We sell handmade metal gifts to gyms and lifting clubs, and they keep asking for a desk piece that shows the bench press.
We need a table ornament: a scrap-metal weightlifter who lies on a bench, both feet on the ground, and presses a barbell on straight arms, with a rack at his head.

1. Looks. It must read as something put together from workshop scrap, with joints and working marks left to see. Repeat orders must match the first piece.
2. Quantity. About 60 a year, in small batches, delivered fully assembled.
3. Size. It must fit a shelf space 190 mm long, 165 mm wide and 145 mm high.
4. Weight. It should feel solid in the hand: at least 0.6 kg, but no more than 0.9 kg.
5. Standing. It must not rock on a flat shelf, nor tip on a 15 degree slope in any direction. The lifter's feet must look planted, with no gap over 0.5 mm under them.
6. Handling. People pick it up by the barbell. Someone may also hold it by the body and push on the barbell, a foot or the rack with 50 N. Nothing may stay bent.
7. Barbell. Level to the eye and centred within 1 mm. Nothing may rattle or drop off.
8. Surroundings. Dry rooms and bare hands. It must not rust or take fingerprints, and there must be no burrs or sharp corners where a hand takes hold.
9. Price. Middle of our range: clearly handmade, but the hours must stay in check.

The designer's answer:

## What the brief comes down to

Nothing on this ornament moves, so it can be one rigid frame. Three things shape it:

- The head, barbell and rack all lie towards one end, so the figure is heavy at the back.
- A 50 N push is nearly seven times the figure's own weight. It matters when the body is held and the push lands at the end of a long, thin limb.
- It must look like scrap, yet repeat.

I measure lengths from the front face of the post under the lifter's hips, and heights from the shelf.

## Choices weighed

| Question | Option | Outcome |
|---|---|---|
| How to make it | Castings | Patterns or moulds do not pay at 60 a year |
| | Found scrap | Right look, but the next batch differs |
| | New steel stock and fasteners, welded | Chosen: it repeats, and threads and beads give the look |
| Ground support | One 84 x 143 x 2 mm plate under post and rack | 189 g against 54 g for two small ones; the figure reaches about 0.86 kg even without a strut, close to the limit |
| | Small plate, rear strip and strut | Chosen |
| Post | Solid 22 x 25 x 60 mm block | 259 g; the figure reaches about 0.95 kg, over the limit |
| | Slice of box tube | Chosen: 54 g |
| Limbs | Plain 8 mm rod | Stronger, but looks like new rod |
| | M8 threaded studs | Chosen, if the thread's core bears the push |
| Detail at the knee | Twists of tie wire | Their tails can prick a hand, and the bare wire can rust |
| | None | Chosen: threads and beads give the look |

## Keeping a tail-heavy lifter upright

The bench lies 62 mm up on the post. Without the rack and its supports, the centre of mass is about 49 mm behind the post's front face. The base plate ends at 26 mm, so the figure would fall backwards.

The rack therefore becomes the rear foot. Its two uprights stand in a flat strip on the shelf, centred 124 mm back. A 6 mm strut runs from this strip at 45° to the underside of the bench, 65 mm back. A second post under the bench would support it too, but would leave the rack unconnected.

With everything in place, the centre of mass is about 59 mm back and 68 mm up. The nearest tipping line, from the plate's front corner to the strip's end, passes 33 mm to the side: atan(33/68) = 26°. The feet are not counted.

## Thin limbs against a 50 N push

**Legs.** An M8 stud has a core of 8 - 2 x 0.77 = 6.46 mm, with a section modulus of 26.5 mm³. The foot is about 77 mm from the thigh's upper end. That gives 50 x 77 = 3.9 Nm, or 145 MPa.

**Arms.** A push on the end of the barbell puts 50 x (74 + 40)/80 = 71 N on the nearer arm. At 60 mm from the shoulder this is 4.3 Nm, or 162 MPa.

Class 4.8 yields at 320 MPa. Beside a weld I count on only 240, an estimate still to be tested. Harder studs risk cracking beside the bead, and zinc gives off fume, so all fasteners are soft and unplated.

**Rack.** The top of an upright is 110 mm up and about 112 mm from the strut's foot. That gives 5.6 Nm on a 6 mm rod (21.2 mm³), or 264 MPa. S235 would stay bent; S355 holds. The rods and the rear strip are therefore S355.

## Where the limbs meet the body

The bench narrows to a 12 mm tongue over the post, so that a thigh can pass on each side. Each thigh lies on the post's top edge, with its end in the corner of bench and torso. Each arm stands in the same corner further up.

The studs keep their square ends. They touch at the rim and leave a V that opens to about 5 mm, at the knees 6 mm, which built-up weld fills. This saves mitring eight stud ends and gives the lumpy joints of scrap work. The price is more weld and more heat.

The feet are a bolt head on the left and a nut on the right. They are welded on a 0.2 mm shim, so that they cannot lift the base plate.

The shins stand upright, so that both soles lie flat on the shim; shins sloping forwards by 37° would lift the toes nearly 10 mm. Each leg turns out 60° from the front and bends 51° at the knee, which leaves 1.7 mm between foot and base plate.

## Weight where it shows

The barbell's weights are solid, 24 mm across and 25 mm long, about 81 g each. The head is a 94 g barrel. These three make up a third of the mass. Each weight stops on the floor of a blind bore, so bar length and bore depth set the 98 mm between them.

## Pieces, materials and processes

| Piece | Material | Process | What it asks of the shape |
|---|---|---|---|
| Base plate, bench | S235 | Laser cut, tumbled | Stock thickness, rounded corners |
| Cross member | S355 | Laser cut, tumbled | The same |
| Post | S235 | Sawn from 60 x 25 x 2 box tube, tumbled | Two square cuts |
| Torso | S235 | Turned | Grooves that fit a 3 mm round tool |
| Head, weights | S235 | Turned, drilled, tumbled | Stock drills; room for the weld |
| Bar, strut, rests | S355 rod, 6 mm | Sawn, tumbled | Mitres of 60° at most |
| Uprights | S355 rod, 6 mm | Sawn, bent, tumbled | One bend, 12 mm radius |

**Bought:**

- Threaded studs DIN 976-1 B, class 4.8: two M8 x 55 arms and two M8 x 35 thighs, used whole.
- Two ISO 4016 M10 x 80 bolts, class 4.6, as shins. One hacksaw cut brings each to 46 mm: the left keeps its head, the right its thread.
- One M10 nut.
- G3Si1 welding wire, 0.8 mm.

## Order of assembly

1. Clamp the base plate to a flat steel table and weld on the post.
2. Aside, join cross member, strut and bench. Add uprights and rests. Set this on the post, clamp the strip down and weld.
3. Weld the head to the torso, then the torso to the bench.
4. Make up both legs in V-blocks, with the nut already on the right shin. Lay them in place, feet on the shim, and build up the pelvis. Unclamp when cold.
5. Add the arms and build up the shoulders.
6. Weld the weights on the bar, lay the barbell level and centred on the arms, and build up the hands.
7. Take out any rocking by setting strut and legs cold, then measure the gap under both soles. Brush, then lacquer with tints for rust and heat colours.

## Check against the brief

| Need | Verdict |
|---|---|
| 1 Looks, repeatable | Repeatable by stock and drawings; the look is to be judged on the first piece |
| 2 60 a year, assembled | Met: no special tooling beyond V-blocks and clamps |
| 3 190 x 165 x 145 mm | Met: 146 x 148 x 128.5 mm |
| 4 0.6 to 0.9 kg | Met: 88 cm³ x 7.85 = 0.69 kg, plus about 50 g of weld |
| 5 No rocking | To be tested on every piece |
| 5 15° slope | Met: 26° at the worst side |
| 5 Feet within 0.5 mm | Met as drawn: the soles lie flat, 0.2 mm up. The 0.3 mm left over a 16 mm sole allows a tilt of 1°, so the gap is to be measured on every piece |
| 6 50 N push | Met by calculation: 162 of an estimated 240 MPa in the studs, 264 of 355 MPa in the rack; the welds are to be tested |
| 7 Barbell level to the eye, centred within 1 mm | To be tested on every piece |
| 7 Nothing loose | Met: every piece is welded |
| 8 Rust, fingerprints | Lacquer to be tested |
| 8 No sharp edges | Met on barbell, bench and rack, which are tumbled. Not shown on torso, threads and welds: feel them after brushing, and file off any burr before lacquering |
| 9 Price | Not costed: stock and hours, welding above all, are to be added up before release |

The weak spots come from my own choices and are still open. The wide joints depend on the welder filling them to the root. Trial joints must be sawn through to show this; if a root stays hollow, the stud ends must be mitred after all. Flatness and the gap under the soles depend on clamping and cold setting. A piece that rocks or shows more than 0.5 mm must be set again before it is lacquered.

design.py (build123d, millimetres) builds the pieces and their assembly, and ends with product, the parts list, where each made piece names the folder of its shop programs. Its other words: bodies: what moves as one, the first standing still; joins: how the copies of a body hold; order: each copy with the way it comes from, and how far; carries: the load of its use; yearly: how many are made in a year; spec: the ratings, loads, sizes and flows of such a product.

FILE: design.py
"""Bench-press figure: a table ornament welded from mild steel. The lifter's head lies toward +y."""
from math import cos, hypot, radians, sin, sqrt, tan

from build123d import *


# Base plate, post and bench. The post's front face is y = 0.
BASE_W, BASE_L, BASE_T, BASE_Y = 48, 38, 2, -12
CORNER_R = 1
POST_W, POST_H = 22, 60
POST_L, POST_WALL, POST_R = 25, 2, 4  # a slice of 60 x 25 box tube, open to the sides
BENCH_HIP_W, BENCH_HEAD_W, BENCH_L, BENCH_Y = 25, 28, 60, 19
BENCH_T = 3
TONGUE_W, TONGUE_L = 12, 12  # the bench runs on over the post, between the thighs and under the pelvis
BENCH_Z = BASE_T + POST_H
BACK_Z = BENCH_Z + BENCH_T

# Torso and head
TORSO_D, TORSO_L, TORSO_Y, HIP_R = 11, 90, 12, 3
RIBS, RIB_AT, RIB_PITCH, RIB_R, RIB_DEPTH = 4, 18, 4, 1.5, 0.7
NECK_D, NECK_AT, NECK_TAPER, NECK_EDGE = 8, 67, 9, 0.5
HEAD_D, HEAD_L, CHIN_D, CHIN_L, RECESS_D = 26, 31, 22, 9, 20
RECESS_L, SOCKET_D, SOCKET_L = 4, 8.2, 11  # the neck's socket, and both depths from the chin
LINE_W, LINE_DEPTH = 0.5, 0.3  # the fine ring on head and weights
BROW_AT = 17
SPINE_Z = BACK_Z + TORSO_D / 2
HEAD_Y = TORSO_Y + TORSO_L - SOCKET_L

# Barbell
ROD_D = 6  # bar and rack
BAR_Y, BAR_SPAN = 59, 98
WEIGHT_D, WEIGHT_L, WEIGHT_EDGE, WEIGHT_LINE_AT = 24, 25, 0.8, 21
DISH_D, DISH_L = 18, 1.5
BORE_D, BORE_L = 6.2, 16
SIDE_HOLE_D, SIDE_HOLE_SINK = 4, 5.5
SIDE_HOLE_TURNS = (-20, 105)  # left and right, up from the front
BAR_L = BAR_SPAN + 2 * BORE_L

# Arms and thighs are stock M8 x 1.25 studs, DIN 976-1 B. Their thread is their ornament, so its groove is drawn.
# Each touches its neighbour with the rim of its square end, which leaves a V for the weld to fill.
LIMB_D, LIMB_PITCH, LIMB_GROOVE, ARM_L, THIGH_L = 8, 1.25, 0.77, 55, 35
FLANK_ANGLE, THREAD_ROOT, STUD_EDGE = 60, 0.2, 1  # the root's width in pitches
RIM_R = LIMB_D / 2 - STUD_EDGE
ARM_SPREAD = 35
ARM_SIN, ARM_COS = sin(radians(ARM_SPREAD)), cos(radians(ARM_SPREAD))
SHOULDER = Vector(TORSO_D / 2 + LIMB_D / 2 * ARM_COS - STUD_EDGE * ARM_SIN, 0, RIM_R * ARM_SIN)  # in the corner of bench and torso
WRIST = SHOULDER + Vector(ARM_SIN, 0, ARM_COS) * ARM_L
BAR_RISE = RIM_R * ARM_SIN + ROD_D / 2
BAR_Z = BACK_Z + WRIST.Z + BAR_RISE

# Each leg lies in an upright plane, turned out from the front; the spreads are measured in it from straight down.
# The shins stand upright, so that the soles lie flat.
LEG_TURN, THIGH_SPREAD, SHIN_SPREAD, HIP_Y = 60, 51, 0, 17.5
KNEE_BEND = THIGH_SPREAD - SHIN_SPREAD
KNEE_AT = THIGH_L + RIM_R * tan(radians(KNEE_BEND))
SHIN_D, SHIN_PITCH, SHIN_GROOVE, SHIN_THREAD_L = 10, 1.5, 0.92, 26  # ISO 4016 M10 x 80, plain for 54 under its head
HEX_AF, HEX_EDGE, BOLT_HEAD_H, NUT_H = 16, 1, 6.4, 8.4  # ISO 4016 and ISO 4032
SHIN_L = 46  # the welder cuts both bolts square to this length with a hacksaw
FOOT_LIFT = 0.2  # the feet are welded on a shim, so that they never lift the base plate

# Rack
RACK_X, RACK_Y, UPRIGHT_L, PRONG_L, PRONG_LEAN, PRONG_R = 35, 124, 88, 18, 20, 12
REST_Z, REST_L, REST_LEAN = 84, 17, 30
CROSS_W, CROSS_T, CROSS_R, CROSS_HOLE_D = 14, 3, 6, 6.3  # a flat strip on the table; the uprights stand in its holes
CROSS_L = 2 * RACK_X + CROSS_W
STRUT_LEAN = 45  # the strut's mitres lie flat on the cross member and under the bench
STRUT_L = (BENCH_Z - CROSS_T) / cos(radians(STRUT_LEAN))

# Built-up welds, each a row of pools: their radius and number, and where the row's middle lies.
POOL_PITCH = 0.6  # in radii
PELVIS_BEAD, PELVIS_AT = (7, 4), (0, 15.5, 6)  # from the post's top front edge
TONGUE_BEAD, TONGUE_AT = (4.5, 5), (0, 8.5, 1)
POST_BEAD, POST_BEAD_AT = (3.5, 10), (0, -0.5, 0)  # from the post's bottom front edge
SHOULDER_BEAD, SHOULDER_AT = (5.5, 3), (0.5, 0, 1.5)  # from the arm's lower end
HAND_BEAD, HAND_AT = (5, 2), (0, 0, 0.5)  # from the arm's upper end
KNEE_BEAD, KNEE_BEAD_AT = (5.5, 1), (0, 0, 0.5)  # from the shin's upper end
REST_BEAD, REST_BEAD_AT = (4, 4), (0, 1.5, -1)  # from the middle of the rest's mitre
RACK_BEAD, NECK_BEAD = (6, 1), (7, 1)
REST_ROOT = 0.5  # the bead stops short of the root behind the rest's mitre

ON_FLOOR = (Align.CENTER, Align.CENTER, Align.MIN)
ALONG_X, ALONG_Y = Rot(0, 90, 0), Rot(-90, 0, 0)
SIDES = (-1, 1)  # left and right


def thread_groove(d, pitch, depth):
    """One turn of the groove of a right-handed metric thread, rising from z = 0."""
    root, high = THREAD_ROOT * pitch, 1.1 * depth
    mouth = root + 2 * high * tan(radians(FLANK_ANGLE / 2))
    floor = d / 2 - depth
    with BuildPart() as groove:
        with BuildLine() as helix:
            Helix(pitch, pitch, d / 2)
        with BuildSketch(Plane.XZ):
            Polygon((floor, root / 2), (floor, -root / 2), (floor + high, -mouth / 2), (floor + high, mouth / 2), align=None)
        sweep(path=helix.line, is_frenet=True)
    return groove.part


def mitred_rod(d, length, start=0, end=0):
    """A plain rod along z, of this length on its axis, with its ends square or mitred about y."""
    with BuildPart() as rod:
        with Locations((0, 0, -d)):
            Cylinder(d / 2, length + 2 * d, align=ON_FLOOR)
        split(bisect_by=Plane(Rot(0, -start, 0)), keep=Keep.TOP)
        split(bisect_by=Plane(Pos(0, 0, length) * Rot(0, -end, 0)), keep=Keep.BOTTOM)
    return rod.part


def stud(length, threaded=True):
    """An M8 stud along z, chamfered at both ends."""
    with BuildPart() as rod:
        Cylinder(LIMB_D / 2, length, align=ON_FLOOR)
        chamfer(rod.edges().filter_by(GeomType.CIRCLE), STUD_EDGE)
        if threaded:
            with Locations([(0, 0, k * LIMB_PITCH) for k in range(-1, int(length / LIMB_PITCH) + 1)]):
                add(thread_groove(LIMB_D, LIMB_PITCH, LIMB_GROOVE), mode=Mode.SUBTRACT)
    return rod.part


def hexagon(height):
    """An M10 hexagon with both faces chamfered."""
    flat, corner = HEX_AF / 2, HEX_AF / sqrt(3)
    with BuildPart() as block:
        with BuildSketch():
            RegularPolygon(corner, 6)
        extrude(amount=height)
        with BuildSketch(Plane.XZ):
            wide = 2 * corner - flat
            Polygon((0, 0), (flat, 0), (wide, 2 * HEX_EDGE), (wide, height - 2 * HEX_EDGE), (flat, height), (0, height), align=None)
        revolve(axis=Axis.Z, mode=Mode.INTERSECT)
    return block.part


def make_base_plate():
    with BuildPart() as plate:
        with BuildSketch():
            RectangleRounded(BASE_W, BASE_L, CORNER_R, align=(Align.CENTER, Align.MIN))
        extrude(amount=BASE_T)
    return plate.part


def make_post():
    with BuildPart() as post:
        with BuildSketch(Plane.YZ):
            RectangleRounded(POST_L, POST_H, POST_R)
            offset(amount=-POST_WALL, mode=Mode.SUBTRACT)
        extrude(amount=POST_W / 2, both=True)
    return post.part


def make_bench():
    with BuildPart() as bench:
        with BuildSketch() as outline:
            Polygon((-BENCH_HIP_W / 2, 0), (BENCH_HIP_W / 2, 0), (BENCH_HEAD_W / 2, BENCH_L), (-BENCH_HEAD_W / 2, BENCH_L), align=None)
            Rectangle(TONGUE_W, TONGUE_L, align=(Align.CENTER, Align.MAX))
            fillet(outline.vertices(), CORNER_R)
        extrude(amount=BENCH_T)
    return bench.part


def make_torso():
    # The lathe's centre hole stays in the end of the neck, inside the head, and is not drawn
    body, neck = TORSO_D / 2, NECK_D / 2
    with BuildPart() as torso:
        with BuildSketch(Plane.XZ) as half:
            Polygon((0, 0), (body, 0), (body, NECK_AT), (neck, NECK_AT + NECK_TAPER), (neck, TORSO_L), (0, TORSO_L), align=None)
            fillet(half.vertices().sort_by_distance((body, 0))[0], HIP_R)
            chamfer(half.vertices().sort_by_distance((neck, TORSO_L))[0], NECK_EDGE)
            with Locations([(body - RIB_DEPTH + RIB_R, RIB_AT + k * RIB_PITCH) for k in range(RIBS)]):
                Circle(RIB_R, mode=Mode.SUBTRACT)
        revolve(axis=Axis.Z)
    return torso.part


def drilled(d, depth):
    """Half the section of a hole drilled from z = 0, with its 118 degree point."""
    return (0, 0), (d / 2, 0), (d / 2, depth), (0, depth + d / 2 / tan(radians(59)))


def make_head():
    r = HEAD_D / 2
    with BuildPart() as head:
        with BuildSketch(Plane.XZ):
            with BuildLine():
                Polyline((0, HEAD_L), (0, 0), (CHIN_D / 2, 0))
                JernArc((r, HEAD_L - r), (0, 1), r, 90)
                Line((r, HEAD_L - r), (r, CHIN_L))
                TangentArc((r, CHIN_L), (CHIN_D / 2, 0), tangent=(0, -1))
            make_face()
            with Locations((r, BROW_AT)):
                Rectangle(2 * LINE_DEPTH, LINE_W, mode=Mode.SUBTRACT)
            Rectangle(RECESS_D, 2 * RECESS_L, mode=Mode.SUBTRACT)
            Polygon(*drilled(SOCKET_D, SOCKET_L), align=None, mode=Mode.SUBTRACT)
        revolve(axis=Axis.Z)
    return head.part


def make_weight():
    with BuildPart() as weight:
        with BuildSketch(Plane.XZ) as half:
            Rectangle(WEIGHT_D / 2, WEIGHT_L, align=Align.MIN)
            chamfer(half.vertices().group_by(Axis.X)[-1], WEIGHT_EDGE)
            with Locations((WEIGHT_D / 2, WEIGHT_LINE_AT)):
                Rectangle(2 * LINE_DEPTH, LINE_W, mode=Mode.SUBTRACT)
            Rectangle(DISH_D, 2 * DISH_L, mode=Mode.SUBTRACT)
            Polygon(*drilled(BORE_D, BORE_L), align=None, mode=Mode.SUBTRACT)
        revolve(axis=Axis.Z)
        with Locations(Plane((WEIGHT_D / 2, 0, WEIGHT_L / 2), z_dir=(1, 0, 0))):
            CounterSinkHole(SIDE_HOLE_D / 2, SIDE_HOLE_SINK / 2, WEIGHT_D / 2, 90)
    return weight.part


def make_bar():
    return mitred_rod(ROD_D, BAR_L)


def make_arm():
    return stud(ARM_L)


def make_thigh():
    return stud(THIGH_L)


def make_shin_bolt():
    """The left shin: a bolt, head down, with its thread sawn off."""
    with BuildPart() as bolt:
        add(hexagon(BOLT_HEAD_H))
        Cylinder(SHIN_D / 2, SHIN_L, align=ON_FLOOR)
    return bolt.part


def make_shin_stud():
    """The right shin: the same bolt, point down, with its head sawn off. M10 for an ISO 4032 nut."""
    with BuildPart() as bolt:
        Cylinder(SHIN_D / 2, SHIN_L, align=ON_FLOOR)
        chamfer(bolt.edges().sort_by(Axis.Z)[0], STUD_EDGE)
        with Locations([(0, 0, k * SHIN_PITCH) for k in range(-1, int(SHIN_THREAD_L / SHIN_PITCH))]):
            add(thread_groove(SHIN_D, SHIN_PITCH, SHIN_GROOVE), mode=Mode.SUBTRACT)
    return bolt.part


def make_foot_nut():
    with BuildPart() as nut:
        add(hexagon(NUT_H))
        Hole(SHIN_D / 2)
    return nut.part


def make_upright():
    with BuildPart() as upright:
        with BuildLine(Plane.YZ) as path:
            stem = Line((0, 0), (0, UPRIGHT_L))
            bend = JernArc(stem @ 1, stem % 1, PRONG_R, -PRONG_LEAN)
            Line(bend @ 1, bend @ 1 + (bend % 1) * PRONG_L)
        with BuildSketch():
            Circle(ROD_D / 2)
        sweep(path=path.line)
    return upright.part


def make_rest():
    return mitred_rod(ROD_D, REST_L, start=90 - REST_LEAN)


def make_cross_member():
    with BuildPart() as strip:
        with BuildSketch():
            RectangleRounded(CROSS_L, CROSS_W, CROSS_R)
            with Locations([(side * RACK_X, 0) for side in SIDES]):
                Circle(CROSS_HOLE_D / 2, mode=Mode.SUBTRACT)
        extrude(amount=CROSS_T)
    return strip.part


def make_strut():
    return mitred_rod(ROD_D, STRUT_L, STRUT_LEAN, STRUT_LEAN)


def down_leg(side, spread):
    """A direction in the plane of a leg; side is -1 on the left and 1 on the right."""
    return Vector(0, 0, -1).rotate(Axis.X, -spread).rotate(Axis.Z, side * LEG_TURN)


def leg(side):
    """The places of a thigh and its shin. The thigh lies on the post's edge, with its end in the corner of bench and torso."""
    thigh, shin = down_leg(side, THIGH_SPREAD), down_leg(side, SHIN_SPREAD)
    reach = thigh * KNEE_AT + shin * SHIN_L
    hip_z = FOOT_LIFT - reach.Z
    inset = (LIMB_D / 2 * hypot(thigh.X, thigh.Z) - (hip_z - BENCH_Z) * abs(thigh.X)) / thigh.Z
    hip = Vector(side * (POST_W / 2 - inset), HIP_Y, hip_z)
    return (Plane(hip, x_dir=down_leg(side, THIGH_SPREAD - 90), z_dir=thigh).location,
            Plane(hip + reach, x_dir=down_leg(side, SHIN_SPREAD + 90), z_dir=-shin).location)


def bead(radius, pools):
    """A row of overlapping weld pools along x."""
    with BuildPart() as row:
        with BuildSketch():
            with GridLocations(POOL_PITCH * radius, 0, pools, 1):
                Circle(radius)
            split(bisect_by=Plane.XZ)
        revolve(axis=Axis.X)
    return row.part


def built_up(beads, joined, on_plate=True):
    """Weld metal: the beads, less the pieces that they join, and less what lies under the plate at z = 0."""
    with BuildPart() as weld:
        add(beads)
        if on_plate:
            split(bisect_by=Plane.XY)
        add(joined, mode=Mode.SUBTRACT)
    return weld.part


def make_pelvis_weld():
    joined = [Pos(0, BENCH_Y, BENCH_Z) * make_bench(), Pos(0, TORSO_Y, SPINE_Z) * ALONG_Y * make_torso(),
              *[leg(side)[0] * stud(THIGH_L, threaded=False) for side in SIDES]]
    return built_up([Pos(PELVIS_AT) * bead(*PELVIS_BEAD), Pos(TONGUE_AT) * bead(*TONGUE_BEAD)], [Pos(0, 0, -BENCH_Z) * piece for piece in joined])


def make_post_weld():
    return built_up(Pos(POST_BEAD_AT) * bead(*POST_BEAD), Pos(0, POST_L / 2, POST_H / 2) * make_post())


def make_shoulder_weld():
    return built_up(Pos(SHOULDER + SHOULDER_AT) * Rot(0, 0, 90) * bead(*SHOULDER_BEAD),
                    [Pos(SHOULDER) * Rot(0, ARM_SPREAD, 0) * stud(ARM_L, threaded=False), Pos(0, TORSO_Y - BAR_Y, TORSO_D / 2) * ALONG_Y * make_torso()])


def make_hand_weld():
    return built_up(Pos(HAND_AT) * bead(*HAND_BEAD),
                    [Rot(0, 180 + ARM_SPREAD, 0) * stud(ARM_L, threaded=False), Pos(-BAR_L / 2, 0, BAR_RISE) * ALONG_X * make_bar()], on_plate=False)


def make_knee_weld():
    thigh = Rot(0, -KNEE_BEND, 0) * Pos(0, 0, KNEE_AT - THIGH_L) * stud(THIGH_L, threaded=False)
    return built_up(Pos(KNEE_BEAD_AT) * bead(*KNEE_BEAD), [thigh, Pos(0, 0, -SHIN_L) * make_shin_bolt()], on_plate=False)


def make_rest_weld():
    return built_up(Pos(REST_BEAD_AT) * ALONG_X * bead(*REST_BEAD),
                    [Rot(REST_LEAN, 0, 90) * Pos(0, 0, -REST_ROOT) * make_rest(), Pos(0, ROD_D / 2, -REST_Z) * make_upright()], on_plate=False)


def make_rack_weld():
    return built_up(bead(*RACK_BEAD), make_upright())


def make_neck_weld():
    return built_up(bead(*NECK_BEAD), mitred_rod(NECK_D, TORSO_L))


if __name__ == "__main__":
    (left_thigh, left_shin), (right_thigh, right_shin) = map(leg, SIDES)
    arm, thigh, weight, upright, rest = make_arm(), make_thigh(), make_weight(), make_upright(), make_rest()
    shoulders = [Pos(0, BAR_Y, BACK_Z) * Rot(0, 0, turn) for turn in (180, 0)]
    rest_places = [Pos(side * RACK_X, RACK_Y - ROD_D / 2, REST_Z) for side in SIDES]
    weight_places = [Plane((side * BAR_SPAN / 2, BAR_Y, BAR_Z), x_dir=Vector(0, -1, 0).rotate(Axis.X, -turn), z_dir=(side, 0, 0)).location
                     for side, turn in zip(SIDES, SIDE_HOLE_TURNS)]

    assembly = Compound(children=[
        Pos(0, BASE_Y, 0) * make_base_plate(),  # Base plate-1
        Pos(0, POST_L / 2, BASE_T + POST_H / 2) * make_post(),  # Post-1
        Pos(0, BENCH_Y, BENCH_Z) * make_bench(),  # Bench-1
        Pos(0, TORSO_Y, SPINE_Z) * ALONG_Y * make_torso(),  # Torso-1
        Pos(0, HEAD_Y, SPINE_Z) * ALONG_Y * make_head(),  # Head-1
        *[place * Pos(SHOULDER) * Rot(0, ARM_SPREAD, 0) * arm for place in shoulders],  # Arm
        Pos(-BAR_L / 2, BAR_Y, BAR_Z) * ALONG_X * make_bar(),  # Bar-1
        *[place * weight for place in weight_places],  # Weight
        *[place * thigh for place in (left_thigh, right_thigh)],  # Thigh
        left_shin * make_shin_bolt(),  # Shin bolt-1
        right_shin * make_shin_stud(),  # Shin stud-1
        right_shin * make_foot_nut(),  # Foot nut-1
        *[Pos(side * RACK_X, RACK_Y, 0) * upright for side in SIDES],  # Upright
        *[place * Rot(REST_LEAN, 0, 90) * rest for place in rest_places],  # Rest
        Pos(0, RACK_Y, 0) * make_cross_member(),  # Cross member-1
        Pos(0, RACK_Y, CROSS_T) * Rot(STRUT_LEAN, 0, -90) * make_strut(),  # Strut-1
        Pos(0, 0, BENCH_Z) * make_pelvis_weld(),  # Pelvis weld-1
        Pos(0, 0, BASE_T) * make_post_weld(),  # Post weld-1
        Pos(0, HEAD_Y + RECESS_L, SPINE_Z) * Rot(90, 0, 0) * make_neck_weld(),  # Neck weld-1
        *[place * make_shoulder_weld() for place in shoulders],  # Shoulder weld
        *[place * Pos(WRIST) * make_hand_weld() for place in shoulders],  # Hand weld
        *[place * Pos(0, 0, SHIN_L) * make_knee_weld() for place in (left_shin, right_shin)],  # Knee weld
        *[place * make_rest_weld() for place in rest_places],  # Rest weld
        *[Pos(side * RACK_X, RACK_Y, CROSS_T) * make_rack_weld() for side in SIDES],  # Rack weld
    ])

STEEL, STRONG_STEEL, BOLT_STEEL = "mild steel S235", "structural steel S355", "cold-heading steel C10C"
SLENDER = ["Bar", "Upright", "Rest", "Cross member", "Strut"]  # of the stronger grade
# After the last weld the whole figure is brushed and lacquered, bought pieces, welds and soles too.
# The stock is new: tints in the lacquer stand for the scrap's rust and heat colours
FINISHES = {
    "Base plate": "#5f5652 steel", "Post": "#cfd2c8 steel", "Bench": "#a2642c steel", "Torso": "#7a553e steel",
    "Head": "#d2b894 steel", "Bar": "#57535e steel", "Weight": "#b9b0a2 steel",
    "Upright": "#b5aa9c steel", "Rest": "#7d756e steel", "Cross member": "#6f7074 steel", "Strut": "#6f7074 steel",
}
BOLT = "hexagon bolt ISO 4016 M10x80, class 4.6, unplated"
BOUGHT = {
    "Arm": (f"threaded stud DIN 976-1 B M8x{ARM_L}, class 4.8, unplated", BOLT_STEEL, "#d8b884 steel"),
    "Thigh": (f"threaded stud DIN 976-1 B M8x{THIGH_L}, class 4.8, unplated", BOLT_STEEL, "#857168 steel"),
    "Shin bolt": (f"{BOLT}; sawn off {SHIN_L} from the top of its head", BOLT_STEEL, "#bcbcc2 steel"),
    "Shin stud": (f"{BOLT}; sawn off {SHIN_L} from its point", BOLT_STEEL, "#bcbcc2 steel"),
    "Foot nut": ("ISO4032 M10", BOLT_STEEL, "#bcbcc2 steel"),  # class 5, unplated; screwed on flush and tacked
}

# All welds are MIG, left as welded: fillets of 3 round rods, and of 2 on the post.
# Those that are built up are drawn, and listed with what they fuse; arms and thighs are joined through these.
BUILT_UP = {
    "Pelvis weld-1": ["Post-1", "Bench-1", "Torso-1", "Thigh-1", "Thigh-2"],
    "Post weld-1": ["Base plate-1", "Post-1"], "Neck weld-1": ["Torso-1", "Head-1"],
    "Knee weld-1": ["Thigh-1", "Shin bolt-1"], "Knee weld-2": ["Thigh-2", "Shin stud-1"],
    **{f"{name} weld-{n}": [copy.format(n) for copy in joined] for n in (1, 2) for name, joined in (
        ("Shoulder", ["Arm-{}", "Bench-1", "Torso-1"]), ("Hand", ["Arm-{}", "Bar-1"]),
        ("Rest", ["Upright-{}", "Rest-{}"]), ("Rack", ["Upright-{}", "Cross member-1"]))},
}
WELD_TINTS = {"Pelvis": "#b4b6ba", "Post": "#8f9094", "Neck": "#6f7680", "Knee": "#8d7f72",
              "Shoulder": "#8f98a2", "Hand": "#625c5e", "Rest": "#5c6064", "Rack": "#7c848a"}
WELDS = [
    ("Base plate-1", "Post-1"), ("Post-1", "Bench-1"), ("Bench-1", "Strut-1"), ("Strut-1", "Cross member-1"),
    ("Bench-1", "Torso-1"), ("Torso-1", "Head-1"), ("Shin stud-1", "Foot nut-1"),
    *[pair for n in (1, 2) for pair in ((f"Weight-{n}", "Bar-1"), (f"Upright-{n}", "Cross member-1"), (f"Upright-{n}", f"Rest-{n}"))],
    *[(weld, copy) for weld, joined in BUILT_UP.items() for copy in joined],
]
HAND = 50  # newtons, on the bar or a limb
UP, LEFT, RIGHT, FRONT, BACK = [0, 0, 1], [-1, 0, 0], [1, 0, 0], [0, -1, 0], [0, 1, 0]


def put(copies, way):
    return {"put": copies.split(", "), "from": list(way), "travel": 40}


def lay(welds):
    """Weld metal runs molten into its place."""
    return {"put": welds.split(", "), "in_place": "poured"}


def group(name, first, *steps):
    return {"group": name, "steps": [{"put": [first]}, *steps]}

product = {
    "name": "Welded bench-press figure",
    "yearly": 60,
    "pieces": {
        **{name: {"folder": name.lower().replace(" ", "_"), "material": STRONG_STEEL if name in SLENDER else STEEL, "finish": finish}
           for name, finish in FINISHES.items()},
        **{name: {"bought": sold_as, "material": material, "finish": finish} for name, (sold_as, material, finish) in BOUGHT.items()},
        **{f"{name} weld": {"bought": f"MIG filler wire G3Si1 0.8, melted into the {name.lower()} joint", "material": STRONG_STEEL, "finish": f"{tint} steel"}
           for name, tint in WELD_TINTS.items()},
    },
    "bodies": {"figure": ["Base plate-1"]},
    "joins": [[a, b, "weld"] for a, b in WELDS],
    # Base plate and cross member stay clamped to a flat table, and the feet on their shim, until the pelvis is cold.
    # Legs, arms and barbell lie in V-blocks on that table. What rocking is left is taken out by setting strut and legs cold.
    "order": [
        {"put": ["Base plate-1"]}, put("Post-1", UP), lay("Post weld-1"),
        group("rack and bench", "Cross member-1", put("Strut-1", UP), put("Bench-1", UP), put("Upright-1, Upright-2", UP),
              lay("Rack weld-1, Rack weld-2"), put("Rest-1, Rest-2", FRONT), lay("Rest weld-1, Rest weld-2")),
        put("@rack and bench", UP),
        group("trunk", "Torso-1", put("Head-1", BACK), lay("Neck weld-1")), put("@trunk", UP),
        group("left leg", "Shin bolt-1", put("Thigh-1", UP), lay("Knee weld-1")), put("@left leg", LEFT),
        group("right leg", "Shin stud-1", put("Foot nut-1", down_leg(1, SHIN_SPREAD)), put("Thigh-2", UP), lay("Knee weld-2")), put("@right leg", RIGHT),
        lay("Pelvis weld-1"), put("Arm-1", LEFT), put("Arm-2", RIGHT), lay("Shoulder weld-1, Shoulder weld-2"),
        group("barbell", "Bar-1", put("Weight-1", LEFT), put("Weight-2", RIGHT)), put("@barbell", UP), lay("Hand weld-1, Hand weld-2"),
    ],
    "carries": [{"on": ["Bar-1"], "newtons": HAND}],
    "spec": {"size": [150, 145, 125], "grams": 740,  # nominal
             "loads": [{"on": copy, "newtons": HAND, "way": way} for copy, way in (("Bar-1", BACK), ("Shin bolt-1", LEFT), ("Shin stud-1", RIGHT))]},
}
